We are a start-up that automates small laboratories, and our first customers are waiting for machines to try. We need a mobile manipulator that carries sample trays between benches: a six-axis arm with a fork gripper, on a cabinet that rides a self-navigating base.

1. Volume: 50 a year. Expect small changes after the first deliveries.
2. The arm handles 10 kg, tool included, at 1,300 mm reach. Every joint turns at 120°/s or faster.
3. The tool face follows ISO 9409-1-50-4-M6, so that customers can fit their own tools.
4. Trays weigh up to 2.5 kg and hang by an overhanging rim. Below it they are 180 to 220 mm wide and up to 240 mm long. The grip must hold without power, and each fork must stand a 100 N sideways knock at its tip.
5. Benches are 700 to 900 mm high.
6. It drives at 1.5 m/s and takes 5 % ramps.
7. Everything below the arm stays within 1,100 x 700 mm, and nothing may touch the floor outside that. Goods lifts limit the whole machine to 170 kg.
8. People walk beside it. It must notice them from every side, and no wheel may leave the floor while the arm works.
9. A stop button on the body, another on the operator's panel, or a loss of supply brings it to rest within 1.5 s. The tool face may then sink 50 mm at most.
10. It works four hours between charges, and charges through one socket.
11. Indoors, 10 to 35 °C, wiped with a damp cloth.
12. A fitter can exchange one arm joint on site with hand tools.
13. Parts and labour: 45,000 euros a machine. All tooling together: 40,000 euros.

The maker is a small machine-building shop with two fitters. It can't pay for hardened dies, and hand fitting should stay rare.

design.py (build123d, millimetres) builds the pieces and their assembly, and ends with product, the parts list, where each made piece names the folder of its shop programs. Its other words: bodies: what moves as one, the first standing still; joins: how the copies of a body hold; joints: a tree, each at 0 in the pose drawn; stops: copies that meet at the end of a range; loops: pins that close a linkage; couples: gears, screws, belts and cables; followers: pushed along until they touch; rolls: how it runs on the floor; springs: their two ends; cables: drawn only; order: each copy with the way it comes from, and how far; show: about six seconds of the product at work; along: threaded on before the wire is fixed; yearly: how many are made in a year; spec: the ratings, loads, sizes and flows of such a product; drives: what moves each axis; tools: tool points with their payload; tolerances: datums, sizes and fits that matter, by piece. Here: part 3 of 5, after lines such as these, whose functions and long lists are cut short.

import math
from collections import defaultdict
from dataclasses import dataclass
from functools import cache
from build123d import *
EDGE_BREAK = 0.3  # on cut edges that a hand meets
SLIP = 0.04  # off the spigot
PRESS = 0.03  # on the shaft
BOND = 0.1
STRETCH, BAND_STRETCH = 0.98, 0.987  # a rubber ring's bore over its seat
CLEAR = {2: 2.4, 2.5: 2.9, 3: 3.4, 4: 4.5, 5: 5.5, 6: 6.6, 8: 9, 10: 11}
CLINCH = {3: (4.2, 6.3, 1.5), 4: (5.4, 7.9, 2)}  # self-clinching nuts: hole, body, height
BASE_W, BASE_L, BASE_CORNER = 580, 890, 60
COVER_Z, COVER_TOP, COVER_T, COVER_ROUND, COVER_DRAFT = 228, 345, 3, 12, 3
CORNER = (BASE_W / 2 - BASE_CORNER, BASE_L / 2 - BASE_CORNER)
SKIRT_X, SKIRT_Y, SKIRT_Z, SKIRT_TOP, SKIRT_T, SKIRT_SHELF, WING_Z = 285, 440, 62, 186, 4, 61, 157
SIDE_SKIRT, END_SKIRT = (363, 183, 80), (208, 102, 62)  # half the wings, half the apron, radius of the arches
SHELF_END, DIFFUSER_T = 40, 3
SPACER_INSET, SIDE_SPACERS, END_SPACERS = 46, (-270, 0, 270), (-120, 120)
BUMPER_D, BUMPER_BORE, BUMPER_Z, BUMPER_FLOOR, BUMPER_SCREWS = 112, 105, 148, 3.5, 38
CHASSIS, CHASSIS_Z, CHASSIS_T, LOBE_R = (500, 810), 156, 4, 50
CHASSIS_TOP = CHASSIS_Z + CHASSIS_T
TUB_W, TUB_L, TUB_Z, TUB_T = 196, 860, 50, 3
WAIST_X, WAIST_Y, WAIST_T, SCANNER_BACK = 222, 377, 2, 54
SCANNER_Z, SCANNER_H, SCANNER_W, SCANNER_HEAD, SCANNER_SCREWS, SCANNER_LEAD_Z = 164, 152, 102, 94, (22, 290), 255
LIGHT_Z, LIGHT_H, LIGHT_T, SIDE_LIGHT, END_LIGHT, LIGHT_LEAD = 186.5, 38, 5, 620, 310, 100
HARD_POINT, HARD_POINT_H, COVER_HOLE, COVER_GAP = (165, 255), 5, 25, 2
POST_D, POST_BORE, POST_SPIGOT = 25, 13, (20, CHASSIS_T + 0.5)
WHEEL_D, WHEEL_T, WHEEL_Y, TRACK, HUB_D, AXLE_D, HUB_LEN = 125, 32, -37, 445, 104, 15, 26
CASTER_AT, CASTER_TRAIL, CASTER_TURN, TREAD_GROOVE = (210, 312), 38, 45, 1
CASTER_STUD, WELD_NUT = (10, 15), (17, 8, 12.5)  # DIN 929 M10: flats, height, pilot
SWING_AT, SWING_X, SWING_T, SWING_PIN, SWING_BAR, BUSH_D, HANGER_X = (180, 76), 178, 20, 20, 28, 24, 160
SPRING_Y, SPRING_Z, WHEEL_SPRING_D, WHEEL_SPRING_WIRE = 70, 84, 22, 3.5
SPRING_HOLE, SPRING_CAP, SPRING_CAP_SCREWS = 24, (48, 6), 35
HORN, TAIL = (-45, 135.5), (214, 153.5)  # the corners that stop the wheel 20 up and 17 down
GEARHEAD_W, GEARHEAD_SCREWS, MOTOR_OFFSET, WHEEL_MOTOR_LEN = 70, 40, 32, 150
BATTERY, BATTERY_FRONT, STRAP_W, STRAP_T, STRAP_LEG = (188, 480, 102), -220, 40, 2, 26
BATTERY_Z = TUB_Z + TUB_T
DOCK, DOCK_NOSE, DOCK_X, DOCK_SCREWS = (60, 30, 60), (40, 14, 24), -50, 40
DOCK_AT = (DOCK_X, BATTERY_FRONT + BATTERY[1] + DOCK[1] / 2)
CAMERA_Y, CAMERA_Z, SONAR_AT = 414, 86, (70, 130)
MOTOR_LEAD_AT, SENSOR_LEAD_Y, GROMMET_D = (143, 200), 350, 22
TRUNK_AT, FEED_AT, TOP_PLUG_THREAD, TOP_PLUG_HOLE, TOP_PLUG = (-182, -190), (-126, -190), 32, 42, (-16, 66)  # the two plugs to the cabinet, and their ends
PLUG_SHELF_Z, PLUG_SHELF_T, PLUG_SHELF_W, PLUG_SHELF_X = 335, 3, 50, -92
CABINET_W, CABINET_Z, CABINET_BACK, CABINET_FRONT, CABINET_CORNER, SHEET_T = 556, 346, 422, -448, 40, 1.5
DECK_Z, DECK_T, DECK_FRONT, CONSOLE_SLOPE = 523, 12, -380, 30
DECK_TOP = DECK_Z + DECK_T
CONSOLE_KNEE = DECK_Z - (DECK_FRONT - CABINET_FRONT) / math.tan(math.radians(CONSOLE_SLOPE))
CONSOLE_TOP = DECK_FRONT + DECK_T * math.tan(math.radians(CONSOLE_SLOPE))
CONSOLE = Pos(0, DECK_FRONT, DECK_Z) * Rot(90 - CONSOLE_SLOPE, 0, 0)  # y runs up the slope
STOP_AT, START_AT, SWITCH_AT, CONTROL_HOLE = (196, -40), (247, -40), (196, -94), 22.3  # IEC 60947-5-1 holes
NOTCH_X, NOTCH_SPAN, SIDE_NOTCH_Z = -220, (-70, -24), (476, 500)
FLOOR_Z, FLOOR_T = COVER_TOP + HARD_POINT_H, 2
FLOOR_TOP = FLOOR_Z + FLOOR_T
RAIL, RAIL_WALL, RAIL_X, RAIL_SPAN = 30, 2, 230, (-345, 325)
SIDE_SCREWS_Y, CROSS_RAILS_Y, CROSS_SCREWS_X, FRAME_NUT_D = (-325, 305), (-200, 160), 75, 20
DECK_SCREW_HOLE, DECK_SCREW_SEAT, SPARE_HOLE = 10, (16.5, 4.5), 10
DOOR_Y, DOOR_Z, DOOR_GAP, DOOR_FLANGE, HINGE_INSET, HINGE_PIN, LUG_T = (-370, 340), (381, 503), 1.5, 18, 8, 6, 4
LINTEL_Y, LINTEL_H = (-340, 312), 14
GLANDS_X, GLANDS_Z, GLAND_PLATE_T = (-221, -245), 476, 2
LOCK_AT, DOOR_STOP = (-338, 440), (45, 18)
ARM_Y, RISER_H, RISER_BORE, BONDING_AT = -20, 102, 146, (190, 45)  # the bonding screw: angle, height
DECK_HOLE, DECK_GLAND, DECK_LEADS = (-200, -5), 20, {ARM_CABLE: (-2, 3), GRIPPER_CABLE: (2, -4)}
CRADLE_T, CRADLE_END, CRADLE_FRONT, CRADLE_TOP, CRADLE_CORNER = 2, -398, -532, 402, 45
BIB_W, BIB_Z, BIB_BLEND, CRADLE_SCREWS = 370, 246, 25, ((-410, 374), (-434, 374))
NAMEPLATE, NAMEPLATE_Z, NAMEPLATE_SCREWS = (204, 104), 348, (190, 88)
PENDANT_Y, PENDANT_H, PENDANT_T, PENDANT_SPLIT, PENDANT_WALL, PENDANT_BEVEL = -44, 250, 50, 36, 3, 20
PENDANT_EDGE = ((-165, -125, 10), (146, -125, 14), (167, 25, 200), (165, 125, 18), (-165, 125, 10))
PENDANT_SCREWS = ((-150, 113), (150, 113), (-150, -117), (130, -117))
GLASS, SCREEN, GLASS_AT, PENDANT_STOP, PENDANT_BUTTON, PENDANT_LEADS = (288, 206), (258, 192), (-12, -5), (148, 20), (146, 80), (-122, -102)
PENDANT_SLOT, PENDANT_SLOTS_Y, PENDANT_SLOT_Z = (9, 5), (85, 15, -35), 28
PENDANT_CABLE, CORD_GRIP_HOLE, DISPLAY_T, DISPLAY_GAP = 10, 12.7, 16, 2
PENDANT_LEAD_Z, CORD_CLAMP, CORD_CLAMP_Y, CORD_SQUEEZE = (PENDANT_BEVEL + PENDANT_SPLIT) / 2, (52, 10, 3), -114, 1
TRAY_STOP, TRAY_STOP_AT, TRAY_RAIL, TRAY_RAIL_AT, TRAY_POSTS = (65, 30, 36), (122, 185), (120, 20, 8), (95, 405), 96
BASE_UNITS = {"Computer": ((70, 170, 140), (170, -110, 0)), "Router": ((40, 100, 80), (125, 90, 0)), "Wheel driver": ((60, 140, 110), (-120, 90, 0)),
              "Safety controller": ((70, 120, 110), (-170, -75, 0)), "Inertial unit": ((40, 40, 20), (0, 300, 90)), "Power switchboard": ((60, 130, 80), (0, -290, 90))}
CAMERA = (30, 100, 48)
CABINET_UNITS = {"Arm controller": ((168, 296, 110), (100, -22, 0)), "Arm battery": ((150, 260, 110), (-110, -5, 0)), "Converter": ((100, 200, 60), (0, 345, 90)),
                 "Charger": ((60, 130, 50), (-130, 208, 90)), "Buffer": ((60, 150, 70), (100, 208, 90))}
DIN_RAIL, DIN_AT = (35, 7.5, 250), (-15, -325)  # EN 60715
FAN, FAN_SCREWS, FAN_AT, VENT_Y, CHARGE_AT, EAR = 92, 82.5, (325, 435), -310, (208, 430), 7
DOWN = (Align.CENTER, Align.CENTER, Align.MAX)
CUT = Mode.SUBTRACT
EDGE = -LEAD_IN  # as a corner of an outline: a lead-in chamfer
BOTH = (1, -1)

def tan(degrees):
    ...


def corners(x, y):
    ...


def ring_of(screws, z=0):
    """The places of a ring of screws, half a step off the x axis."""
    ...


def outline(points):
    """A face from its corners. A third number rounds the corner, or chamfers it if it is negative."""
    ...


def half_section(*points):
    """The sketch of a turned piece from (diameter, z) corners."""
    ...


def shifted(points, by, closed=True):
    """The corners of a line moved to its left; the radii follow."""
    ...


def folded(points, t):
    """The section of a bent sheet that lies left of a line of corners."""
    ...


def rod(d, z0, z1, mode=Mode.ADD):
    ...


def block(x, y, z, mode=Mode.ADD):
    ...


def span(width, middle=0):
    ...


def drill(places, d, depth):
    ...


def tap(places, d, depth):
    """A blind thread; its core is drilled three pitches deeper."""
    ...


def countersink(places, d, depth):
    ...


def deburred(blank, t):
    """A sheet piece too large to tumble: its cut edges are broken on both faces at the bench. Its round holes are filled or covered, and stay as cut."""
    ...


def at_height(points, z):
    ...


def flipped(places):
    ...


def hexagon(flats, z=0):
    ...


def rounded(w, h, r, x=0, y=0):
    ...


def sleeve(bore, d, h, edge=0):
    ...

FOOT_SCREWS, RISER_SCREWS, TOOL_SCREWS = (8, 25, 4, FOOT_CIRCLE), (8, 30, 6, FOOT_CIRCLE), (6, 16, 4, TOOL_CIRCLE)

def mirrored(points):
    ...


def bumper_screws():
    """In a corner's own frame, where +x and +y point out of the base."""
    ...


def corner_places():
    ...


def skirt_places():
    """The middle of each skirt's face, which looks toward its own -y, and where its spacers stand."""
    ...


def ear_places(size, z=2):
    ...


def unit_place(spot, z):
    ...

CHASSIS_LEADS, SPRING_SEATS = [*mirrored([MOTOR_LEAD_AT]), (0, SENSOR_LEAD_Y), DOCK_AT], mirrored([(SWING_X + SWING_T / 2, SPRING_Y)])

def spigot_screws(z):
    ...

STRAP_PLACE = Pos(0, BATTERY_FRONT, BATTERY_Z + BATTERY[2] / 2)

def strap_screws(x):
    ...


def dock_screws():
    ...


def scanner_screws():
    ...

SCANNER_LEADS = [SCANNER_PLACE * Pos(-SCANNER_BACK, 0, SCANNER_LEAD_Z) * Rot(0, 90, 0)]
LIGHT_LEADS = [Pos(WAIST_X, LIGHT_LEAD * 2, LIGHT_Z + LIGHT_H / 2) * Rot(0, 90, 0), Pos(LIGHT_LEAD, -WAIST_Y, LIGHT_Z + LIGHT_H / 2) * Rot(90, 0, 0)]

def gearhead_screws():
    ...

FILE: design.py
def make_swing_arm():
    """Drawn in the base's y and z. Its tail stops the droop and its horn the bump, both on the chassis plate."""
    (y, z), low = SWING_AT, WHEEL_D / 2 - 28
    with BuildPart() as part:
        extrude(outline([(WHEEL_Y - 32, low, 10), (WHEEL_Y + 32, low, 10), (y + 20, z - 20, 18), (y + 22, z + 36, 20), (TAIL[0], TAIL[1] - 16, 10), TAIL, (TAIL[0] - 18, TAIL[1]), (y - 18, z + 20, 16),
                         (SPRING_Y + 30, SPRING_Z, 20), (WHEEL_Y + 60, SPRING_Z, 20), (WHEEL_Y + 20, SPRING_Z + 16, 10), (HORN[0] + 16, HORN[1]), HORN, (WHEEL_Y - 32, SPRING_Z + 10, 10)]), SWING_T)
        drill([Pos(y, z, SWING_T)], BUSH_D, SWING_T)
        drill([Pos(WHEEL_Y, WHEEL_D / 2, SWING_T)], 32, SWING_T)
        drill(at_height(gearhead_screws(), SWING_T), CLEAR[6], SWING_T)
        tap([Pos(SPRING_Y, SPRING_Z, SWING_T / 2) * Rot(-90, 0, 0)], 8, 14)
    return part.part


def make_swing_bush():
    return sleeve(SWING_PIN, BUSH_D + PRESS, SWING_T, EDGE)


def make_end_washer():
    return sleeve(CLEAR[6], 28, 3)


def make_wheel_spring():
    """With the drive's own weight it presses its wheel down with 260 N: 180 N at full droop, 355 N at full bump. The castors carry the rest."""
    return sleeve(WHEEL_SPRING_D - 2 * WHEEL_SPRING_WIRE, WHEEL_SPRING_D, CHASSIS_Z - SPRING_Z)


def make_wheel_gearmotor():
    """z is the output's axis; gear head, motor, brake and encoder follow each other along x."""
    half = GEARHEAD_W / 2
    with BuildPart() as part:
        extrude(rounded(GEARHEAD_W, MOTOR_OFFSET + 64, 8, y=MOTOR_OFFSET / 2 + 4), half, both=True)
        rod(32 - SLIP, -half - 3, half + 3)
        with Locations(Pos(half, MOTOR_OFFSET) * Rot(0, 90, 0)):
            rod(66, 0, 115)
            rod(56, 115, WHEEL_MOTOR_LEN)
        rod(20.1, -half - 3, half + 3, CUT)
        for face in (Pos(0, 0, half), Pos(0, 0, -half) * Rot(180, 0, 0)):
            drill([face * Pos(*p) for p in corners(GEARHEAD_SCREWS / 2, GEARHEAD_SCREWS / 2)], 6, 14)
    return part.part


def key_outline():
    return Plane.YZ.offset(AXLE_D / 2 - 3) * rounded(5, 20, 2.49, y=HUB_LEN / 2)


def make_wheel_axle():
    """The gearmotor's output; z = 0 is the wheel's shoulder."""
    back = SWING_X - GEARHEAD_W - (TRACK - WHEEL_T) / 2
    with BuildPart() as part:
        revolve(half_section((0, back), (20, back), (20, 0), (AXLE_D - 0.02, 0), (AXLE_D - 0.02, HUB_LEN - 0.5, EDGE), (0, HUB_LEN - 0.5)), Axis.Z)
        drill([Pos(0, 0, HUB_LEN)], 6, 16)
        extrude(key_outline(), 5, mode=CUT)
    return part.part


def make_wheel_key():
    with BuildPart() as part:
        extrude(key_outline(), 5)
    return part.part


def make_wheel_hub():
    with BuildPart() as part:
        revolve(half_section((AXLE_D, 0, EDGE), (HUB_D, 0, -1), (HUB_D, WHEEL_T, -1), (HUB_D - 14, WHEEL_T), (HUB_D - 20, HUB_LEN), (AXLE_D, HUB_LEN)), Axis.Z)
        block((0, AXLE_D / 2 + 2.3), span(5), (0, HUB_LEN), CUT)  # DIN 6885
    return part.part


def make_tyre():
    return sleeve(HUB_D + BOND, WHEEL_D, WHEEL_T, 4)


def make_caster_stem():
    """A flat spanner on its hexagon screws it in and out from below."""
    thread, length = CASTER_STUD
    with BuildPart() as part:
        revolve(half_section((0, -22), (30, -22), (30, -18), (24, -18), (24, 0), (thread, 0), (thread, length, -1), (0, length)), Axis.Z)
        extrude(hexagon(41), -6)
    return part.part


def make_caster_fork():
    """Its origin is on the floor under the swivel; the wheel trails along -y."""
    top, axle = CHASSIS_Z - 6.1, Pos(0, -CASTER_TRAIL, WHEEL_D / 2) * Rot(0, 90, 0)
    with BuildPart() as part:
        extrude(Plane.YZ * outline([(22, top - 4), (22, top - 26, 10), (8 - CASTER_TRAIL, WHEEL_D / 2 - 20, 14), (-CASTER_TRAIL - 20, WHEEL_D / 2 - 10, 14), (-CASTER_TRAIL - 4, top - 4, 22)]), WHEEL_T / 2 + 7, both=True)
        rod(56, top - 19, top)
        with Locations(axle):
            rod(WHEEL_D + 8, -WHEEL_T / 2 - 1, WHEEL_T / 2 + 1, CUT)
            rod(12, -WHEEL_T / 2 - 9, WHEEL_T / 2 + 9)
        rod(24.1, top - 12, top, CUT)
        rod(30.1, top - 16, top - 11.8, CUT)
    return part.part


def make_caster_wheel():
    half = WHEEL_T / 2
    side = [(12.1, half + 0.8), (26, half + 0.8), (26, half - 0.5), (WHEEL_D - 28, half - 0.5), (WHEEL_D - 25, half - 2.5), (WHEEL_D - 22, half), (WHEEL_D, half, 9), (WHEEL_D, TREAD_GROOVE)]
    with BuildPart() as part:
        revolve(half_section(*side, (WHEEL_D - 2 * TREAD_GROOVE, 0), *((p[0], -p[1], *p[2:]) for p in reversed(side))), Axis.Z)
    return part.part


def make_battery():
    """Its front is y = 0. It has a grip there, and a socket for the dock at its back."""
    (width, length, high), (across, deep, tall) = BATTERY, DOCK_NOSE
    with BuildPart() as part:
        extrude(Plane.XZ * rounded(width, high, 4, y=high / 2), -length)
        block(span(90), (0, 22), (high - 28, high - 10), CUT)
        block(span(90), (5, 22), (high - 40, high - 10), CUT)
        block(span(across + 0.4, DOCK_X), (length - deep - 1, length), span(tall + 0.4, DOCK[2] / 2), CUT)
    return part.part


def make_battery_dock():
    (width, length, high), (across, deep, tall) = DOCK, DOCK_NOSE
    with BuildPart() as part:
        extrude(rounded(width, length, 3), high)
        extrude(Pos(0, 0, (high - tall) / 2) * outline(mirrored([(across / 2, -length / 2 - deep, -2), (across / 2, 0)])), tall)
        drill(dock_screws(), 4, 10)
    return part.part


def make_battery_strap():
    """It lies across the tub, and keeps the battery on its dock."""
    half = TUB_W / 2 - TUB_T
    with BuildPart() as part:
        extrude(folded(mirrored([(half, -STRAP_LEG), (half, 0, 2 * STRAP_T)]), STRAP_T), STRAP_W / 2, both=True)
        drill(strap_screws(half), CLINCH[4][0], STRAP_T)
    return part.part


def make_unit(size, thread=4):
    w, length, h = size
    with BuildPart() as part:
        extrude(rounded(min(w, 40), length + 4 * EAR, 3), 2)
        extrude(rounded(w, length, 3), h - 6)
        block(span(min(w - 10, 30)), span(length - 16), (h - 6, h))
        if h > 50:
            with Locations(*[Pos(side * w / 2, 0, z) for side in BOTH for z in range(16, h - 16, 16)]):
                Box(4, length - 20, 6, mode=CUT)
        drill(ear_places(size), CLEAR[thread], 2)
    return part.part


def make_scanner():
    """It hangs head down and looks along +x; the scan plane is 200 above the floor."""
    neck = COVER_Z - 4
    with BuildPart() as part:
        revolve(half_section((0, SCANNER_Z), (SCANNER_HEAD, SCANNER_Z, 3), (SCANNER_HEAD, SCANNER_Z + 26), (SCANNER_HEAD - 4, SCANNER_Z + 26), (SCANNER_HEAD - 18, neck - 6), (SCANNER_HEAD, neck - 6),
                             (SCANNER_HEAD, neck), (0, neck)), Axis.Z)
        half = SCANNER_W / 2
        extrude(Pos(0, 0, neck) * outline([(-SCANNER_BACK, -half, -10), (half, -half, half - 1), (half, half, half - 1), (-SCANNER_BACK, half, -10)]), SCANNER_Z + SCANNER_H - neck)
        drill(scanner_screws(), 5, 10)
    return part.part

def make_bumper():
    """Moulded; the parting lies at the underside of its floor."""
    floor, far = CHASSIS_TOP + BUMPER_FLOOR, BUMPER_D
    plate_x, plate_y = (size / 2 - middle + 3 for size, middle in zip(CHASSIS, CORNER))
    beside, behind, wall = SKIRT_X - CORNER[0] - 3 * SKIRT_T - 1, SIDE_SKIRT[0] - CORNER[1] + 1, -BUMPER_D / 2
    room = Pos(0, 0, CHASSIS_TOP) * outline([(far, far), (behind, far), (behind, beside), (wall - beside, beside), (beside, wall - beside), (beside, behind), (far, behind)])  # between wall and skirts
    with BuildPart() as part:
        revolve(half_section((0, CHASSIS_TOP), (BUMPER_BORE, CHASSIS_TOP, 1), (BUMPER_BORE + 0.5, BUMPER_Z), (BUMPER_D - 0.5, BUMPER_Z, 2), (BUMPER_D, CHASSIS_TOP), (BUMPER_D - 1, SKIRT_TOP, 2),
                             (BUMPER_BORE + 1, SKIRT_TOP), (BUMPER_BORE, floor, 2), (0, floor)), Axis.Z)
        add(Solid.extrude_taper(room, (0, 0, 30), 1) + Solid.extrude_taper(-room, (0, 0, -30), 1), mode=Mode.INTERSECT)
        extrude(Pos(0, 0, BUMPER_Z) * outline([(-far, -far), (plate_x, -far), (plate_x, plate_y), (-far, plate_y)]), CHASSIS_TOP - BUMPER_Z, taper=1, mode=CUT)
        countersink(at_height(bumper_screws(), floor), 4, BUMPER_FLOOR)
    return part.part


def make_corner_reflector():
    with BuildPart() as part:
        revolve(half_section((60, 0), (64, 0), (84, 22), (84, 33, 9), (0, 33), (0, 31), (80, 31, 7), (80, 23)), Axis.Z)
    return part.part


def light_strip(length):
    with BuildPart() as part:
        extrude(Plane.YZ * outline([(0, 0), (0, LIGHT_H), (-LIGHT_T, LIGHT_H, 2), (-LIGHT_T, 0, 2)]), length / 2, both=True)
    return part.part


def make_side_light():
    return light_strip(SIDE_LIGHT)


def make_end_light():
    return light_strip(END_LIGHT)


def skirt(shape, corner, spacers):
    """An apron with two wheel arches under a shelf that the light band shines on. Its face is y = 0."""
    wings, apron, arch = shape
    with BuildPart() as part:
        extrude(Plane.YZ * folded([(SKIRT_SHELF, SKIRT_TOP), (0, SKIRT_TOP, 2 * SKIRT_T), (0, SKIRT_Z)], SKIRT_T), wings, both=True)
        for side in BOTH:
            extrude(Plane.XZ * outline([(side * apron, SKIRT_Z - 1), (side * (apron + 4), WING_Z, arch), (side * (wings + 1), WING_Z), (side * (wings + 1), SKIRT_Z - 1)]), SKIRT_T, both=True, mode=CUT)
            extrude(outline([(side * (wings + 1), 3 * SKIRT_T), (side * corner, 3 * SKIRT_T, 10), (side * (corner - 22), SKIRT_SHELF - 24, 30), (side * (corner - 22), SKIRT_SHELF + 1), (side * (wings + 1), SKIRT_SHELF + 1)]), SKIRT_TOP, mode=CUT)
        drill([Pos(x, SPACER_INSET, SKIRT_TOP) for x in spacers], 5, SKIRT_T)
    return part.part


def diffuser(corner, spacers):
    """Opal sheet on a skirt's shelf, lit through its inner edge."""
    with BuildPart() as part:
        extrude(outline(mirrored([(corner + 2, 2 * SKIRT_T, 1), (corner - 22, SKIRT_SHELF - 24, 30), (corner - 22, SKIRT_X - WAIST_X - LIGHT_T - 0.5, 2)])), DIFFUSER_T)
        drill([Pos(x, SPACER_INSET, DIFFUSER_T) for x in spacers], 5.5, DIFFUSER_T)
    return part.part


def make_side_diffuser():
    return diffuser(CORNER[1] - SHELF_END, SIDE_SPACERS)


def make_end_diffuser():
    return diffuser(CORNER[0] - SHELF_END, END_SPACERS)


def make_side_skirt():
    return skirt(SIDE_SKIRT, CORNER[1] - SHELF_END, SIDE_SPACERS)


def make_console_skirt():
    return skirt(END_SKIRT, CORNER[0] - SHELF_END, END_SPACERS)


def sonar_places():
    return [Pos(side * SONAR_AT[0], 0, SONAR_AT[1]) * Rot(90, 0, 0) for side in BOTH]


def make_camera_skirt():
    plain = make_console_skirt()
    with BuildPart() as part:
        add(plain)
        extrude(Plane.XZ * rounded(CAMERA[1], 24, 8, y=CAMERA_Z), SKIRT_T, both=True, mode=CUT)
        drill(sonar_places(), 16.3, SKIRT_T)
    return part.part


def make_sonar():
    with BuildPart() as part:
        revolve(half_section((0, -30), (16, -30, EDGE), (16, 0), (21, 0), (21, 2, -1), (12, 2), (12, 1), (0, 1)), Axis.Z)
    return part.part


@cache
def cover_body(wall, below=0):
    high = COVER_TOP - COVER_Z - wall
    with BuildPart() as body:
        loft([Pos(0, 0, z) * rounded(BASE_W - 2 * inset, BASE_L - 2 * inset, BASE_CORNER - inset) for z in (-below, high) for inset in [wall + z * tan(COVER_DRAFT)]], ruled=True)
        fillet(body.edges().group_by(Axis.Z)[-1], COVER_ROUND - wall)
    return body.part


def make_top_cover():
    outside, inside, high = cover_body(0), cover_body(COVER_T, 1), COVER_TOP - COVER_Z
    with BuildPart() as part:
        add(outside)
        add(inside, mode=CUT)
        drill(at_height(corners(*HARD_POINT), high), COVER_HOLE, COVER_T)
        drill(at_height([TRUNK_AT, FEED_AT], high), TOP_PLUG_HOLE, COVER_T)
    return part.part


# ================================================================ cabinet
def cabinet_plan(front, inset=0):
    half = CABINET_W / 2 - inset
    return mirrored([(half, front), (half, CABINET_BACK - inset, CABINET_CORNER - inset)])


def on_side(side, y, z, out=0):
    """A place on the cabinet's left (-1) or right (1) wall, with z pointing outward."""
    return Pos(side * (CABINET_W / 2 + out), y, z) * Rot(0, side * 90, 0)


def cabinet_shell_blank():
    with BuildPart() as part:
        extrude(Pos(0, 0, CABINET_Z) * folded(cabinet_plan(CABINET_FRONT), SHEET_T), DECK_Z - CABINET_Z)
        extrude(Plane.YZ * outline([(CABINET_FRONT, CONSOLE_KNEE), (DECK_FRONT, DECK_Z), (CABINET_FRONT, DECK_Z)]), CABINET_W, both=True, mode=CUT)
        extrude(Plane.YZ * rounded(DOOR_Y[1] - DOOR_Y[0], DOOR_Z[1] - DOOR_Z[0], 1, sum(DOOR_Y) / 2, sum(DOOR_Z) / 2), -CABINET_W, mode=CUT)
        extrude(Plane.YZ * rounded(80, SIDE_NOTCH_Z[1] - SIDE_NOTCH_Z[0], 2, DECK_FRONT - 40, sum(SIDE_NOTCH_Z) / 2), -CABINET_W, mode=CUT)
        drill([on_side(side, *p) for side in BOTH for p in CRADLE_SCREWS], CLEAR[4], SHEET_T)
        drill([on_side(1, *FAN_AT) * Pos(*p) for p in corners(FAN_SCREWS / 2, FAN_SCREWS / 2)], CLEAR[4], SHEET_T)
        drill([on_side(1, *CHARGE_AT)], CONTROL_HOLE, SHEET_T)
        with BuildSketch(Plane.YZ.offset(CABINET_W / 2)):  # air in and out
            with Locations(FAN_AT, (VENT_Y, FAN_AT[1])):
                with GridLocations(0, 9, 1, 8):
                    SlotOverall(66, 5)
        extrude(amount=-SHEET_T, mode=CUT)
    return part.part


def make_cabinet_shell():
    return deburred(cabinet_shell_blank(), SHEET_T)


def console_blank():
    half = CABINET_W / 2 - SHEET_T
    with BuildPart() as part:
        extrude(Plane.YZ * folded([(CONSOLE_TOP, DECK_TOP), (CABINET_FRONT, CONSOLE_KNEE, 2 * SHEET_T), (CABINET_FRONT, CABINET_Z)], SHEET_T), half, both=True)
        drill([CONSOLE * Pos(*p) for p in (STOP_AT, START_AT, SWITCH_AT)], CONTROL_HOLE, 2 * SHEET_T)
        extrude(CONSOLE * rounded(100, NOTCH_SPAN[1] - NOTCH_SPAN[0], 3, NOTCH_X - 50, sum(NOTCH_SPAN) / 2), 2 * SHEET_T, both=True, mode=CUT)
    return part.part


def make_console():
    return deburred(console_blank(), SHEET_T)


def rail_screws(z):
    return [Pos(DIN_AT[0] + side * (DIN_RAIL[2] / 2 - 8), DIN_AT[1], z) for side in BOTH]


def floor_nuts():
    return [unit_place(spot, FLOOR_T) * ear for size, spot in CABINET_UNITS.values() for ear in ear_places(size, 0)] + rail_screws(FLOOR_T)


def make_cabinet_floor():
    with BuildPart() as part:
        extrude(outline(cabinet_plan(CABINET_FRONT + SHEET_T, SHEET_T)), FLOOR_T)
        drill(at_height(corners(*HARD_POINT), FLOOR_T), CLEAR[10], FLOOR_T)
        drill(at_height([TRUNK_AT, FEED_AT], FLOOR_T), TOP_PLUG_HOLE, FLOOR_T)
        drill(floor_nuts(), CLINCH[4][0], FLOOR_T)
    return part.part


def frame_tube(length):
    """Square tube along x, lying on z = 0."""
    with BuildPart() as part:
        with BuildSketch(Plane.YZ):
            with Locations((0, RAIL / 2)):
                RectangleRounded(RAIL, RAIL, 2 * RAIL_WALL)
                RectangleRounded(RAIL - 2 * RAIL_WALL, RAIL - 2 * RAIL_WALL, RAIL_WALL, mode=CUT)
        extrude(amount=length / 2, both=True)
    return part.part


def drilled_tube(length, holes, d):
    tube = frame_tube(length)
    with BuildPart() as part:
        add(tube)
        drill([Pos(x, 0, RAIL) for x in holes], d, RAIL)
    return part.part


def make_floor_rail():
    return drilled_tube(2 * RAIL_X + RAIL + 20, span(2 * HARD_POINT[0]), FRAME_NUT_D)


def make_upright():
    return frame_tube(DECK_Z - FLOOR_TOP - 2 * RAIL)


def make_side_rail():
    return drilled_tube(RAIL_SPAN[1] - RAIL_SPAN[0], [y - sum(RAIL_SPAN) / 2 for y in SIDE_SCREWS_Y], FRAME_NUT_D)


def make_cross_rail():
    return drilled_tube(2 * RAIL_X - RAIL, span(2 * CROSS_SCREWS_X), FRAME_NUT_D)


def make_frame_nut(thread):
    """Welded in solid. All the nuts of one face are then drilled and tapped through one jig, wherever the welding has drawn them."""
    return sleeve(thread, FRAME_NUT_D - 0.2, RAIL, EDGE)


def make_door_lintel():
    """A channel that ties the strip above the door to the left side rail"""
    shell, rail, r = SHEET_T - CABINET_W / 2, -RAIL_X - RAIL / 2, 2 * SHEET_T
    with BuildPart() as part:
        extrude(Plane.XZ.offset(-LINTEL_Y[1]) * folded([(shell, LINTEL_H), (shell, 0, r), (rail, 0, r), (rail, LINTEL_H)], SHEET_T), LINTEL_Y[1] - LINTEL_Y[0])
    return part.part


DECK_SCREWS = [(side * x, y) for side in BOTH for x, row in ((RAIL_X, SIDE_SCREWS_Y), (CROSS_SCREWS_X, CROSS_RAILS_Y)) for y in row]
TRAY_STOP_SCREWS, TRAY_RAIL_SCREWS = mirrored([(20, -20)]), mirrored([(22, 0)])
SPARE_HOLE_AT = (-TRAY_RAIL_AT[0], TRAY_RAIL_AT[1])


def deck_outline():
    return outline(cabinet_plan(CONSOLE_TOP + SHEET_T))


def make_deck():
    """Eye bolts in place of its four corner screws lift cabinet and arm off the base as one."""
    with BuildPart() as part:
        extrude(deck_outline(), DECK_T)
        drill(at_height(DECK_SCREWS, DECK_T), DECK_SCREW_HOLE, DECK_T)
        drill(at_height(DECK_SCREWS, DECK_T), *DECK_SCREW_SEAT)
        drill([Pos(*SPARE_HOLE_AT, DECK_T)], SPARE_HOLE, DECK_T)
        chamfer(part.faces().sort_by(Axis.Z)[-1].edges(), EDGE_BREAK)
        drill([Pos(0, ARM_Y) * place for place in ring_of(RISER_SCREWS, DECK_T)], CLEAR[8], DECK_T)
        drill([Pos(*DECK_HOLE, DECK_T)], DECK_GLAND, DECK_T)  # M20 x 1.5
        drill([Pos(*at, DECK_T) * Pos(*p) for at, row in ((TRAY_STOP_AT, TRAY_STOP_SCREWS), (TRAY_RAIL_AT, TRAY_RAIL_SCREWS)) for p in row], 5, DECK_T)
    return part.part


def make_deck_gland():
    """It hangs under the deck, and clamps both of the arm's cables."""
    with BuildPart() as part:
        revolve(half_section((0, -20), (24, -20, 3), (24, 0), (DECK_GLAND, 0), (DECK_GLAND, DECK_T, EDGE), (0, DECK_T)), Axis.Z)
        extrude(Rot(0, 0, 30) * hexagon(25), -5)
        for d, at in DECK_LEADS.items():
            drill([Pos(*at, DECK_T)], d, DECK_T + 20)
    return part.part


def make_grommet():
    with BuildPart() as part:
        revolve(half_section((18, -DECK_T), (GROMMET_D / STRETCH, -DECK_T, EDGE), (GROMMET_D / STRETCH, 0), (26, 0), (26, 1.5, 1), (18, 1.5, 1)), Axis.Z)
    return part.part


GLAND_PLATE = Pos(0, RAIL_SPAN[0], GLANDS_Z) * Rot(90, 0, 0)


def gland_places():
    return [Pos(x, 0, GLAND_PLATE_T) for x in GLANDS_X]


def make_gland_plate():
    """On the end of the left side rail; its glands grip the pendant's cables"""
    right, left, top = GLANDS_X[0] + 13, GLANDS_X[1] - 13, DECK_Z - GLANDS_Z - 1
    with BuildPart() as part:
        extrude(outline([(left, -14, 3), (right, -14, 3), (right, top, 3), (left, top, 3)]), GLAND_PLATE_T)
        drill(gland_places(), 16.3, GLAND_PLATE_T)
    return part.part


def make_cable_gland():
    with BuildPart() as part:
        revolve(half_section((0, -8), (16, -8, EDGE), (16, 5.5), (21, 5.5), (21, 25, 5), (0, 25)), Axis.Z)
        extrude(hexagon(19), 3.5)
        rod(PENDANT_CABLE, -8, 25, CUT)
    return part.part


def make_tray_stop():
    width, foot, high = TRAY_STOP
    with BuildPart() as part:
        extrude(Plane.YZ * folded([(-foot, 0), (0, 0, 6), (0, high)], 3), width / 2, both=True)
        drill(at_height(TRAY_STOP_SCREWS, 3), CLEAR[5], 3)
    return part.part


def make_tray_rail():
    with BuildPart() as part:
        extrude(rounded(*TRAY_RAIL[:2], 3), TRAY_RAIL[2])
        drill(at_height(TRAY_RAIL_SCREWS, TRAY_RAIL[2]), CLEAR[5], TRAY_RAIL[2])
        drill(at_height(mirrored([(TRAY_POSTS / 2, 0)]), TRAY_RAIL[2]), 8, TRAY_RAIL[2])
    return part.part


def make_tray_post():
    with BuildPart() as part:
        revolve(half_section((0, -7.5), (8 + PRESS, -7.5, EDGE), (8 + PRESS, 0), (15, 0), (15, 24, -2), (0, 24)), Axis.Z)
    return part.part


HINGE_AT = (HINGE_INSET - CABINET_W / 2, DOOR_Y[1] - DOOR_GAP - HINGE_INSET)


def door_blank():
    x, low, top, r = -CABINET_W / 2, DOOR_Z[0] + DOOR_GAP, DOOR_Z[1] - DOOR_GAP, 2 * SHEET_T
    with BuildPart() as part:
        extrude(Plane.XZ.offset(DOOR_GAP - DOOR_Y[1]) * folded([(x + DOOR_FLANGE, top), (x, top, r), (x, low, r), (x + DOOR_FLANGE, low)], SHEET_T), DOOR_Y[1] - DOOR_Y[0] - 2 * DOOR_GAP)
        drill([Pos(*HINGE_AT, top)], HINGE_PIN + 0.2, top - low)
        drill([on_side(-1, *LOCK_AT)], 16.3, SHEET_T)
    return part.part


def make_door():
    return deburred(door_blank(), SHEET_T)


def make_hinge_lug():
    with BuildPart() as part:
        extrude(outline([(SHEET_T - HINGE_INSET, -14), (10, -14, 4), (10, 22, 4), (SHEET_T - HINGE_INSET, 22)]), LUG_T)
        rod(HINGE_PIN - PRESS, 0, LUG_T, CUT)
    return part.part


def make_hinge_washer():
    return sleeve(HINGE_PIN + 0.4, 2 * HINGE_PIN, DOOR_GAP)


def make_door_stop():
    with BuildPart() as part:
        extrude(folded([(0, -20), (0, 10, 2 * SHEET_T), (DOOR_STOP[0], 10)][::-1], SHEET_T), DOOR_STOP[1])
    return part.part


def make_lock_housing():
    with BuildPart() as part:
        extrude(Rot(0, 0, 45) * rounded(24, 24, 5), 4)
        rod(16, -10, 0)
        rod(10.1, -10, 4, CUT)
        rod(14.1, 1, 4, CUT)
    return part.part


def make_lock_insert():
    with BuildPart() as part:
        rod(14, 1.05, 4.5)
        rod(10, -10.2, 1.05)
        block(span(7), span(7), (-12, -10.2))
        block(span(8), span(1.6), (2, 4.5), CUT)
        rod(4, -12, -4, CUT)
    return part.part


def make_lock_cam():
    reach = LOCK_AT[0] - DOOR_Y[0] + 6
    with BuildPart() as part:
        extrude(Plane.YZ * folded([(8, -10.2), (-12, -10.2), (-19, -SHEET_T), (-reach, -SHEET_T)], 2), 8, both=True)
        block(span(7.05), span(7.05), (-13, -10), CUT)
    return part.part


def cradle_blank():
    half, sag = CABINET_W / 2 + CRADLE_T, CABINET_Z - BIB_Z
    with BuildPart() as part:
        extrude(Pos(0, 0, CABINET_Z) * folded(mirrored([(-half, CRADLE_END), (-half, CRADLE_FRONT, CRADLE_CORNER)]), CRADLE_T), CRADLE_TOP - CABINET_Z)
        with BuildSketch(Plane.XZ.offset(-CRADLE_FRONT)) as front:
            with BuildLine():
                bib = ThreePointArc((-BIB_W / 2, CABINET_Z), (0, CABINET_Z - sag), (BIB_W / 2, CABINET_Z))
                Line(bib @ 1, bib @ 0)
            make_face()
            with Locations((0, CABINET_Z + 5)):
                Rectangle(2 * (half - CRADLE_CORNER), 10)
            fillet([v for v in front.vertices() if abs(abs(v.X) - BIB_W / 2) < 0.01], BIB_BLEND)
        extrude(amount=-CRADLE_T)
        drill([on_side(side, *p, CRADLE_T) for side in BOTH for p in CRADLE_SCREWS], CLEAR[4], CRADLE_T)
        drill([NAMEPLATE_PLACE * place for place in nameplate_screws(0)], CLINCH[3][0], CRADLE_T)
    return part.part


def make_cradle():
    return deburred(cradle_blank(), CRADLE_T)


NAMEPLATE_PLACE = Pos(0, CRADLE_FRONT, NAMEPLATE_Z) * Rot(90, 0, 0)


def nameplate_screws(z):
    return at_height(corners(NAMEPLATE_SCREWS[0] / 2, NAMEPLATE_SCREWS[1] / 2), z)


def make_cradle_shelf():
    """It ends short of the pendant's cables"""
    left, right, front, back = PENDANT_LEADS[1] + 12, CABINET_W / 2, CRADLE_FRONT + CRADLE_T, CABINET_FRONT - 1
    with BuildPart() as part:
        extrude(outline([(left, back), (left, front), (right, front, CRADLE_CORNER - CRADLE_T), (right, back)]), CRADLE_T)
    return part.part


def make_nameplate():
    with BuildPart() as part:
        extrude(rounded(*NAMEPLATE, 2), SHEET_T)
        drill(nameplate_screws(SHEET_T), CLEAR[3], SHEET_T)
    return part.part


def make_stop_button(thread):
    with BuildPart() as part:
        revolve(half_section((0, -thread * 1.6), (thread, -thread * 1.6), (thread, 0), (thread + 7, 0), (thread + 7, 8, -1), (thread, 8), (thread, 14), (40, 16), (40, 27, 5), (0, 29)), Axis.Z)
    return part.part


def make_button_body(thread):
    with BuildPart() as part:
        revolve(half_section((0, -thread * 1.6), (thread, -thread * 1.6), (thread, 0), (thread + 8, 0), (thread + 8, thread / 3, -1.5), (thread - 1, thread / 3), (thread - 1, 1), (0, 1)), Axis.Z)
    return part.part


def make_button_cap(thread):
    with BuildPart() as part:
        revolve(half_section((0, 1), (thread - 1.1, 1), (thread - 1.1, thread / 3 + 1, 1.5), (0, thread / 3 + 1.5)), Axis.Z)
    return part.part


def make_charge_socket():
    with BuildPart() as part:
        revolve(half_section((0, -28), (22, -28), (22, 0), (28, 0), (28, 3, -1), (17, 3), (17, -12), (0, -12)), Axis.Z)
        with GridLocations(7, 0, 2, 1):
            rod(3, -12, -3)
        block(span(3), (7, 9), (-12, 2))  # key
    return part.part


def make_din_rail():
    width, high, length = DIN_RAIL
    with BuildPart() as part:
        extrude(Plane.YZ * folded(mirrored([(-width / 2, high - 1), (-13.5, high - 1), (-13.5, 0)]), 1), length / 2, both=True)
        drill([Pos(-DIN_AT[0], -DIN_AT[1]) * place for place in rail_screws(1)], CLEAR[4], 1)
    return part.part


def make_rail_unit(size):
    width, high, _ = size
    with BuildPart() as part:
        extrude(Plane.YZ * outline(mirrored([(17.55, 0), (17.55, -1.05), (17, -1.05), (18, -4), (42, -4), (42, high * 0.6), (23, high * 0.6), (23, high)])), width / 2, both=True)
    return part.part


def make_fan():
    # Impeller, frame and finger guard are drawn as one
    with BuildPart() as part:
        extrude(rounded(FAN, FAN, 5), -25)
        rod(FAN - 4, -25, 0, CUT)
        rod(36, -25, -2)
        with PolarLocations(FAN / 4 + 7, 7):
            with Locations(Pos(0, 0, -12) * Rot(40, 0, 0)):
                Box(26, 16, 1)
        block(span(FAN - 2), span(6), (-25, -23))
        for d in range(46, FAN - 10, 14):
            revolve(half_section((d, -25), (d + 4, -25), (d + 4, -23.5), (d, -23.5)), Axis.Z)
        drill(at_height(corners(FAN_SCREWS / 2, FAN_SCREWS / 2), 0), CLEAR[4], 25)
    return part.part


# ================================================================ pendant: z = 0 is its back
def pendant_plan(inset, z):
    return Pos(0, 0, z) * outline(shifted(PENDANT_EDGE, inset))


def make_pendant_front():
    inside = PENDANT_T - PENDANT_WALL
    with BuildPart() as part:
        extrude(pendant_plan(0, PENDANT_SPLIT), PENDANT_T - PENDANT_SPLIT)
        chamfer(part.edges().group_by(Axis.Z)[-1], 2.5)
        extrude(pendant_plan(PENDANT_WALL, PENDANT_SPLIT), inside - PENDANT_SPLIT, mode=CUT)
        with Locations(*at_height(PENDANT_SCREWS, 0)):
            rod(8, PENDANT_SPLIT, inside)
        drill(flipped(at_height(PENDANT_SCREWS, PENDANT_SPLIT)), 2.3, 10)
        extrude(rounded(GLASS[0] + 0.8, GLASS[1] + 0.8, 3, *GLASS_AT), PENDANT_T, mode=CUT)
        drill(at_height([PENDANT_STOP, PENDANT_BUTTON], PENDANT_T), 16.4, PENDANT_WALL)
    return part.part


def pendant_lead_places():
    return [Pos(x, -PENDANT_H / 2, PENDANT_LEAD_Z) * Rot(90, 0, 0) for x in PENDANT_LEADS]


CORD_BED = Pos(sum(PENDANT_LEADS) / 2, CORD_CLAMP_Y, PENDANT_LEAD_Z + PENDANT_CABLE / 2 - CORD_SQUEEZE)


def cord_screws(z):
    return [Pos(k * (CORD_CLAMP[0] - CORD_CLAMP[1]) / 2, 0, z) for k in (-1, 0, 1)]


def pendant_tub(wall):
    """The back's outside, or its inside: upright walls over a bevel."""
    plain = [p[:2] for p in PENDANT_EDGE]
    with BuildPart() as tub:
        loft([Pos(0, 0, z) * outline(shifted(plain, PENDANT_BEVEL - z + wall * math.sqrt(2))) for z in (wall, PENDANT_SPLIT)], ruled=True)
        extrude(pendant_plan(wall, 0), PENDANT_SPLIT, mode=Mode.INTERSECT)
    return tub.part


def display_posts(z):
    return at_height([(GLASS_AT[0] + x, GLASS_AT[1] + y) for x, y in corners(110, 60)], z)


def make_display_pad():
    """Foam, squeezed by a third: it takes up the scatter of shells and display."""
    return sleeve(0, 10, 1.5 * DISPLAY_GAP)


def make_pendant_back():
    outside, inside = pendant_tub(0), pendant_tub(PENDANT_WALL)
    with BuildPart() as room:
        add(inside)
        with Locations(*at_height(PENDANT_SCREWS, 0)):
            rod(12, 0, PENDANT_SPLIT, CUT)
        with Locations(CORD_BED):
            Box(*CORD_CLAMP[:2], PENDANT_SPLIT, align=DOWN, mode=CUT)
    with BuildPart() as part:
        add(outside)
        add(room.part, mode=CUT)
        with Locations(*display_posts(0)):  # posts under the display's pads
            rod(10, 1, PENDANT_T - DISPLAY_T - DISPLAY_GAP)
        drill(at_height(PENDANT_SCREWS, PENDANT_SPLIT), CLEAR[3], PENDANT_SPLIT)
        drill(at_height(PENDANT_SCREWS, PENDANT_SPLIT - 5), 6.6, PENDANT_SPLIT)
        drill(pendant_lead_places(), CORD_GRIP_HOLE, PENDANT_WALL + 1)
        with BuildSketch(Plane.XZ.offset(-CORD_CLAMP_Y)):  # the cables' grooves in the clamp's bed
            with Locations(*[(x, PENDANT_LEAD_Z + PENDANT_CABLE / 2) for x in PENDANT_LEADS]):
                SlotCenterToCenter(PENDANT_CABLE, PENDANT_CABLE, 90)
        extrude(amount=CORD_CLAMP[1] / 2, both=True, mode=CUT)
        drill([CORD_BED * place for place in cord_screws(0)], 2.3, 12)
        with BuildSketch(Plane.YZ.offset(PENDANT_EDGE[0][0])):  # vents in the left edge
            with Locations(*[(y, PENDANT_SLOT_Z) for y in PENDANT_SLOTS_Y]):
                SlotOverall(*PENDANT_SLOT)
        extrude(amount=PENDANT_WALL + 1, mode=CUT)
    return part.part


def make_cord_grip():
    seat = CORD_GRIP_HOLE / STRETCH
    with BuildPart() as part:
        revolve(half_section((PENDANT_CABLE, -PENDANT_WALL), (seat, -PENDANT_WALL, EDGE), (seat, 0), (15.5, 0), (15.5, 1.5, EDGE), (PENDANT_CABLE, 1.5)), Axis.Z)
    return part.part


def make_cord_clamp():
    """Screwed down on its bed, it squeezes both cables by a tenth: some 250 N on each, which hold a pull of 200 N."""
    length, width, t = CORD_CLAMP
    with BuildPart() as part:
        extrude(rounded(length, width, 2), t)
        drill(cord_screws(t), CLEAR[3], t)
    return part.part


def make_display():
    with BuildPart() as part:
        extrude(rounded(*GLASS, 3), -PENDANT_WALL)
        extrude(Pos(0, 0, -PENDANT_WALL) * rounded(GLASS[0] + 5, GLASS[1] + 5, 3), -2)
        extrude(rounded(GLASS[0] - 12, GLASS[1] - 6, 3), -DISPLAY_T)
        extrude(rounded(*SCREEN, 0.5), -1, mode=CUT)
    return part.part


def make_screen():
    with BuildPart() as part:
        extrude(rounded(*SCREEN, 0.5), -1)
    return part.part


# ================================================================ where each copy sits, what it moves with, and when it goes in
PLACES, BODIES = defaultdict(list), defaultdict(list, base=[])
ORDER, JOINS, JOINTS, COUPLES, STOPS, SPRINGS, LOOPS, FOLLOWERS, DRIVES, CABLES = ([] for _ in range(10))
WORLD = Location()
X, Y, Z = (1, 0, 0), (0, 1, 0), (0, 0, 1)
LEFT, FRONT, BELOW = (-1, 0, 0), (0, -1, 0), (0, 0, -1)


def point(frame, *at):
    return [round(v, 3) for v in (frame * Pos(*at)).position]


def way(frame, direction=Z):
    return [round(v, 6) for v in ((frame * Pos(*direction)).position - frame.position).normalized()]


def put(piece, body, *places):
    names = [f"{piece}-{len(PLACES[piece]) + k + 1}" for k in range(len(places))]
    PLACES[piece] += places
    BODIES[body] += names
    return names


def step(steps, copies, source=Z, travel=250, **more):
    steps.append({"put": copies, **(more or {"from": list(source), "travel": travel})} if any("put" in s for s in steps) else {"put": copies})
    return copies


def fit(steps, piece, body, *places, source=None, travel=250, to=(), by=None):
    """Puts copies in along their own z, or from source, and joins them to others."""
    copies, batches = put(piece, body, *places), defaultdict(list)
    for copy, place in zip(copies, places):
        batches[tuple(source or way(place))].append(copy)
    for direction, batch in batches.items():
        step(steps, batch, direction, travel)
    join(copies, to, by)
    return copies


def join(copies, others, how):
    JOINS.extend([a, b, how] for a in copies for b in others)


def pair(copies, others, how):
    JOINS.extend([a, b, how] for a, b in zip(copies, others))


def bring(steps, name, group, source=Z, travel=300):
    steps.append({"group": name, "steps": group})
    step(steps, [f"@{name}"], source, travel)


def screw(steps, kind, d, length, body, frame, places):
    return fit(steps, f"{kind} screw M{d}x{length}", body, *(frame * place for place in places), travel=length + 10)


def hinge(name, on, moves, frame, axis=Z, **more):
    JOINTS.append({"name": name, "type": "hinge", "on": on, "moves": moves, "at": point(frame), "axis": way(frame, axis), **more})


def in_tree_order(joints, body="base"):
    return [j for joint in joints if joint["on"] == body for j in (joint, *in_tree_order(joints, joint["moves"]))]


def via(body, frame, *points):
    """Points of a cable's way, each a place and a direction in the frame."""
    return [[body, point(frame, *at), way(frame, direction)] for at, direction in points]


def backward(run):
    return [[body, at, [-v for v in direction]] for body, at, direction in reversed(run)]


def routed(body, frame, r, *points):
    """A way along straight runs, with bends of radius r at the corners."""
    p = [Vector(*q) for q in points]
    ways = [(b - a).normalized() for a, b in zip(p, p[1:])]
    run = [(p[0], ways[0])]
    for here, a, b in zip(p[1:], ways, ways[1:]):
        back = r * tan(a.get_angle(b) / 2)
        run += [(here - a * back, a)] * ((here - a * back - run[-1][0]).dot(a) > 0.5) + [(here + b * back, b)]
    run += [(p[-1], ways[-1])] * ((p[-1] - run[-1][0]).length > 0.3)
    return via(body, frame, *((tuple(at), tuple(direction)) for at, direction in run))


def cable(d, colour, run):
    CABLES.append({"d": d, "finish": f"{colour} rubber", "through": run})


# ---------------------------------------------------------------- base
TOP_PLUGS = {"Feed": FEED_AT, "Trunk": TRUNK_AT}


def lay_base_frame():
    plate = fit(ORDER, "Chassis plate", "base", Pos(0, 0, CHASSIS_Z))
    tub = fit(ORDER, "Battery tub", "base", Pos(0, 0, TUB_Z), source=BELOW, to=plate, by="weld")  # all MAG fillet welds
    for side in BOTH:
        axle = fit(ORDER, "Swing axle", "base", Pos(0, *SWING_AT) * Rot(0, side * 90, 0), to=tub, by="weld")
        fit(ORDER, "Hanger", "base", Pos(side * HANGER_X - CHASSIS_T / 2, *SWING_AT) * Plane.YZ.location, source=(side, 0, 0), to=plate + axle, by="weld")
    fit(ORDER, "Weld nut", "base", *at_height(corners(*CASTER_AT), CHASSIS_TOP), to=plate, by="weld")
    fit(ORDER, "Post", "base", *at_height(corners(*HARD_POINT), CHASSIS_TOP), to=plate, by="weld")
    walls = [fit(ORDER, "Waist wall", "base", Rot(0, 0, turn), to=plate, by="weld") for turn in (0, 180)]
    fit(ORDER, "Plug shelf", "base", Pos(0, FEED_AT[1]), to=plate + walls[1], by="weld")
    return walls


def swing_to_plate(corner):
    """The turn of the swing arm about +x that brings this corner to the chassis plate."""
    y, z = corner[0] - SWING_AT[0], corner[1] - SWING_AT[1]
    return math.copysign(math.degrees(math.asin((CHASSIS_Z - SWING_AT[1]) / math.hypot(y, z)) - math.atan(z / abs(y))), y)


def lay_drive(side, name):
    arm, wheel, out, inward = f"{name} swing", f"{name} wheel", (side, 0, 0), (-side, 0, 0)
    across = lambda x, y, z: Pos(side * x, y, z) * Rot(0, side * 90, 0)
    flat = Pos(side * (SWING_X + SWING_T / 2) - SWING_T / 2, 0) * Plane.YZ.location
    hub, seat, group = across((TRACK - WHEEL_T) / 2, WHEEL_Y, WHEEL_D / 2), Pos(side * (SWING_X + SWING_T / 2), SPRING_Y, SPRING_Z), []
    lever = fit(group, "Swing arm", arm, flat)
    fit(group, "Swing bush", arm, flat * Pos(*SWING_AT), to=lever, by="press")
    motor = put("Wheel gearmotor", arm, Pos(side * (SWING_X - GEARHEAD_W / 2), WHEEL_Y, WHEEL_D / 2) * Plane.YZ.location) + put("Wheel axle", wheel, hub)
    step(group, motor, inward)
    screw(group, "Cap", 6, 30, arm, WORLD, [across(SWING_X + SWING_T, *p) for p in gearhead_screws()])
    fit(group, "Wheel key", wheel, hub, source=way(hub, X), travel=100)
    rim = fit(group, "Wheel hub", wheel, hub)
    fit(group, "Tyre", wheel, hub, to=rim, by="glue")
    fit(group, "End washer", wheel, hub * Pos(0, 0, HUB_LEN))
    screw(group, "Cap", 6, 16, wheel, hub, [Pos(0, 0, HUB_LEN + 3)])
    screw(group, "Cap", 8, 12, arm, seat, [WORLD])  # its head centres the spring
    bring(ORDER, f"{name} drive", group, out)
    pivot = across(SWING_X + SWING_T + 0.2, *SWING_AT)
    fit(ORDER, "End washer", "base", pivot)
    screw(ORDER, "Cap", 6, 12, "base", pivot, [Pos(0, 0, 3)])
    spring, cap = fit(ORDER, "Wheel spring", arm, seat), seat * Pos(0, 0, CHASSIS_TOP - SPRING_Z)
    fit(ORDER, "Spring spigot", "base", cap)
    screw(ORDER, "Cap", 5, 25, "base", cap, spigot_screws(SPRING_CAP[1]))
    bump, droop = swing_to_plate(HORN), swing_to_plate(TAIL)
    hinge(arm, "base", arm, Pos(side * (SWING_X + SWING_T / 2), *SWING_AT), X, range=[bump, droop])
    STOPS.extend({"joint": arm, "at": at, "between": [*lever, "Chassis plate-1"]} for at in (droop, bump))
    SPRINGS.append({"copy": spring[0], "from": [arm, point(seat)], "to": ["base", point(seat, 0, 0, CHASSIS_Z - SPRING_Z)]})
    hinge(wheel, arm, wheel, Pos(side * (SWING_X - GEARHEAD_W / 2), WHEEL_Y, WHEEL_D / 2), X)
    DRIVES.append({"joint": wheel, "by": motor, "rated": 8, "peak": 24, "speed": 1375, "brake": True})


def lay_caster(k, x, y):
    fork, wheel, swivel = f"caster {k}", f"caster wheel {k}", Pos(x, y) * Rot(0, 0, CASTER_TURN)
    axle = swivel * Pos(0, -CASTER_TRAIL, WHEEL_D / 2) * Rot(0, 90, 0)
    step(ORDER, put("Caster stem", "base", Pos(x, y, CHASSIS_Z)) + put("Caster fork", fork, swivel) + put("Caster wheel", wheel, axle), BELOW)
    hinge(fork, "base", fork, Pos(x, y, CHASSIS_Z - 12))
    hinge(wheel, fork, wheel, axle)


def lay_unit(name, size, place, thread=4, source=Z):
    fit(ORDER, name, "base", place, source=source)
    screw(ORDER, "Cap", thread, 6, "base", place, ear_places(size))

def lay_nuts(steps, piece, places, grip):
    """Nuts behind a wall. In the cabinet they come down in the middle, then out and along their screws."""
    for place in flipped(p * Pos(0, 0, -grip) for p in places):
        off = [round(v * (40 if "Panel" in piece else 12), 3) for v in way(place)]
        step(steps, put(piece, "base", place), path=[off, [math.copysign(90, -place.position.X), 0, 0], [0, 100 if place.position.Y < 0 else 10, 0], [0, 0, 200]] if steps is ORDER else [off, off])


def lay_panel_part(steps, piece, thread, place, panel_t, also=()):
    step(steps, [copy for name in (piece, *also) for copy in put(name, "base", place)], way(place), 80)
    lay_nuts(steps, f"Panel nut M{thread}", [place], panel_t)


def lay_base():
    walls = lay_base_frame()
    fit(ORDER, "Grommet", "base", *at_height(CHASSIS_LEADS, CHASSIS_TOP), to=["Chassis plate-1"], by="press")
    for wall, turn in zip(walls, (0, 180)):
        for piece, places in (("Scanner grommet", SCANNER_LEADS), ("Light grommet", LIGHT_LEADS)):
            fit(ORDER, piece, "base", *flipped(Rot(0, 0, turn) * place * Pos(0, 0, -WAIST_T) for place in places), travel=30, to=wall, by="press")
    fit(ORDER, "Battery dock", "base", Pos(*DOCK_AT, BATTERY_Z), source=Y)
    screw(ORDER, "Button", 4, 12, "base", Pos(*DOCK_AT, TUB_Z), dock_screws())
    lay_unit("Depth camera", CAMERA, unit_place((0, CAMERA_Y, 90), TUB_Z + TUB_T), 3, Y)
    for side, name in zip(BOTH, ("right", "left")):
        lay_drive(side, name)
    fit(ORDER, "Battery", "base", Pos(0, BATTERY_FRONT, BATTERY_Z), source=FRONT, travel=750)
    bar = []
    strap = fit(bar, "Battery strap", "base", STRAP_PLACE)
    fit(bar, "Clinch nut M4", "base", *flipped(STRAP_PLACE * place for place in strap_screws(TUB_W / 2 - TUB_T - STRAP_T)), travel=20, to=strap, by="press")
    bring(ORDER, "battery strap", bar, FRONT)
    screw(ORDER, "Cap", 4, 10, "base", STRAP_PLACE, strap_screws(TUB_W / 2))
    for use, at in TOP_PLUGS.items():
        fit(ORDER, f"{use} socket", "base", Pos(*at, PLUG_SHELF_Z))
        step(ORDER, put("Socket nut", "base", Pos(*at, PLUG_SHELF_Z - PLUG_SHELF_T) * Rot(180, 0, 0)), path=[[0, 0, -30], [0, 80, 0], [0, 0, 200]])
    for name, (size, spot) in BASE_UNITS.items():
        lay_unit(name, size, unit_place(spot, CHASSIS_TOP))
    for k, place in enumerate(corner_places()):
        bumper = fit(ORDER, "Bumper", "base", place)
        screw(ORDER, "Sunk", 4, 8, "base", place, at_height(bumper_screws(), CHASSIS_TOP + BUMPER_FLOOR))
        if k % 2:
            fit(ORDER, "Scanner", "base", place * Rot(0, 0, 45))
            screw(ORDER, "Cap", 5, 10, "base", place * Rot(0, 0, 45), [p * Pos(0, 0, WAIST_T) for p in scanner_screws()])
        else:
            fit(ORDER, "Corner reflector", "base", place * Pos(0, 0, CHASSIS_TOP + BUMPER_FLOOR), to=bumper, by="glue")
    for k in range(4):  # self-adhesive
        place = Rot(0, 0, 90 * k) * Pos(0, -(WAIST_X if k % 2 else WAIST_Y), LIGHT_Z)
        fit(ORDER, "Side light" if k % 2 else "End light", "base", place, source=way(place, FRONT), to=walls[k // 2], by="glue")
    for piece, (place, row) in zip(("Console skirt", "Side skirt", "Camera skirt", "Side skirt"), skirt_places()):
        fit(ORDER, "Standoff M4x22", "base", *(place * Pos(x, SPACER_INSET, CHASSIS_TOP) for x in row))
        if piece == "Camera skirt":
            group = []
            fit(group, piece, "base", place)
            for spot in sonar_places():
                lay_panel_part(group, "Sonar", 16, place * spot, SKIRT_T)
            bring(ORDER, "camera skirt", group, way(place, FRONT))
        else:
            fit(ORDER, piece, "base", place, source=way(place, FRONT))
        fit(ORDER, "Side diffuser" if piece == "Side skirt" else "End diffuser", "base", place * Pos(0, 0, SKIRT_TOP), source=way(place, FRONT))
        screw(ORDER, "Button", 4, 12, "base", place, [Pos(x, SPACER_INSET, SKIRT_TOP + DIFFUSER_T) for x in row])
    fit(ORDER, "Top cover", "base", Pos(0, 0, COVER_Z))
    fit(ORDER, "Cover pad", "base", *at_height(corners(*HARD_POINT), COVER_TOP))
    fit(ORDER, "Hard point", "base", *at_height(corners(*HARD_POINT), COVER_TOP))


# ---------------------------------------------------------------- cabinet
def lay_cabinet_weldment():
    group, along_y, top = [], Rot(0, 0, 90), DECK_Z - RAIL
    floor = fit(group, "Cabinet floor", "base", Pos(0, 0, FLOOR_Z))
    fit(group, "Clinch nut M4", "base", *flipped(Pos(0, 0, FLOOR_Z - FLOOR_T) * place for place in floor_nuts()), travel=20, to=floor, by="press")
    posts = defaultdict(list)
    for y in span(2 * HARD_POINT[1]):
        rail = fit(group, "Floor rail", "base", Pos(0, y, FLOOR_TOP), to=floor, by="weld")
        fit(group, "Floor nut", "base", *(Pos(x, y, FLOOR_TOP) for x in span(2 * HARD_POINT[0])), to=rail, by="weld")
        for side in BOTH:
            posts[side] += fit(group, "Upright", "base", Pos(side * RAIL_X - RAIL / 2, y, (FLOOR_TOP + DECK_Z) / 2) * Rot(0, 90, 0), source=Z, to=rail, by="weld")
    sides = [fit(group, "Side rail", "base", Pos(side * RAIL_X, sum(RAIL_SPAN) / 2, top) * along_y, to=posts[side], by="weld")[0] for side in BOTH]
    fit(group, "Gland plate", "base", GLAND_PLATE, to=sides[1:], by="weld")
    cross = {y: fit(group, "Cross rail", "base", Pos(0, y, top), to=sides, by="weld") for y in CROSS_RAILS_Y}
    for x, y in DECK_SCREWS:
        fit(group, "Frame nut", "base", Pos(x, y, top), to=cross.get(y, [sides[x < 0]]), by="weld")
    skin = []
    shell = fit(skin, "Cabinet shell", "base", WORLD)
    lugs = fit(skin, "Hinge lug", "base", Pos(*HINGE_AT, DOOR_Z[0] - LUG_T), Pos(*HINGE_AT, DOOR_Z[1]), source=X, to=shell, by="weld")
    fit(skin, "Door stop", "base", Pos(SHEET_T - CABINET_W / 2, DOOR_Y[0], DOOR_Z[0] + 5), source=X, to=shell, by="weld")
    bring(group, "cabinet skin", skin)
    join(shell, floor, "weld")
    fit(group, "Door lintel", "base", Pos(0, 0, DOOR_Z[1] + 1), to=shell + sides[1:], by="weld")  # stitched along both top edges
    fit(group, "Console", "base", WORLD, source=FRONT, to=shell + floor, by="weld")
    bring(ORDER, "cabinet", group)
    feet = flipped(at_height(corners(*HARD_POINT), CHASSIS_TOP - POST_SPIGOT[1]))
    fit(ORDER, "Washer M10", "base", *feet)
    screw(ORDER, "Cap", 10, 220, "base", WORLD, [place * Pos(0, 0, 2) for place in feet])
    for k, (x, y) in enumerate(corners(*CASTER_AT), 1):
        lay_caster(k, x, y)
    for use, at in TOP_PLUGS.items():
        step(ORDER, put(f"{use} plug", "base", Pos(*at, PLUG_SHELF_Z)), path=[[0, 0, 30], [0, 80, 0], [0, 0, 200]])
    return lugs


def lay_door(lugs):
    lock, group = on_side(-1, *LOCK_AT), []
    fit(ORDER, "Hinge washer", "base", Pos(*HINGE_AT, DOOR_Z[0]), source=X, travel=25)
    door = fit(group, "Door", "door", WORLD)
    unit = step(group, put("Lock housing", "door", lock) + put("Lock insert", "lock", lock), LEFT)
    fit(group, "Panel nut M16", "door", lock * Pos(0, 0, -SHEET_T) * Rot(180, 0, 0))
    bring(ORDER, "door", group, LEFT)
    pair(fit(ORDER, f"Dowel {HINGE_PIN}x12", "base", Pos(*HINGE_AT, DOOR_Z[0] - LUG_T), Pos(*HINGE_AT, DOOR_Z[1] + LUG_T - 12), travel=40), lugs, "press")
    step(ORDER, put("Lock cam", "lock", lock), path=[[90, 0, 0], [0, 30, 0], [0, 0, 200]])
    screw(ORDER, "Button", 4, 6, "lock", lock, [Pos(0, 0, -12.2) * Rot(180, 0, 0)])
    wide = -2 * math.degrees(math.atan((HINGE_INSET + DOOR_GAP) / HINGE_INSET))
    hinge("door", "base", "door", Pos(*HINGE_AT, DOOR_Z[0] + 2), range=[wide, 0], after={"lock": 90})
    hinge("lock", "door", "lock", lock, range=[0, 90], holds_by=unit)
    STOPS.extend([{"joint": "door", "at": 0, "between": [*door, "Door stop-1"]}, {"joint": "door", "at": wide, "between": [*door, "Cabinet shell-1"]}])
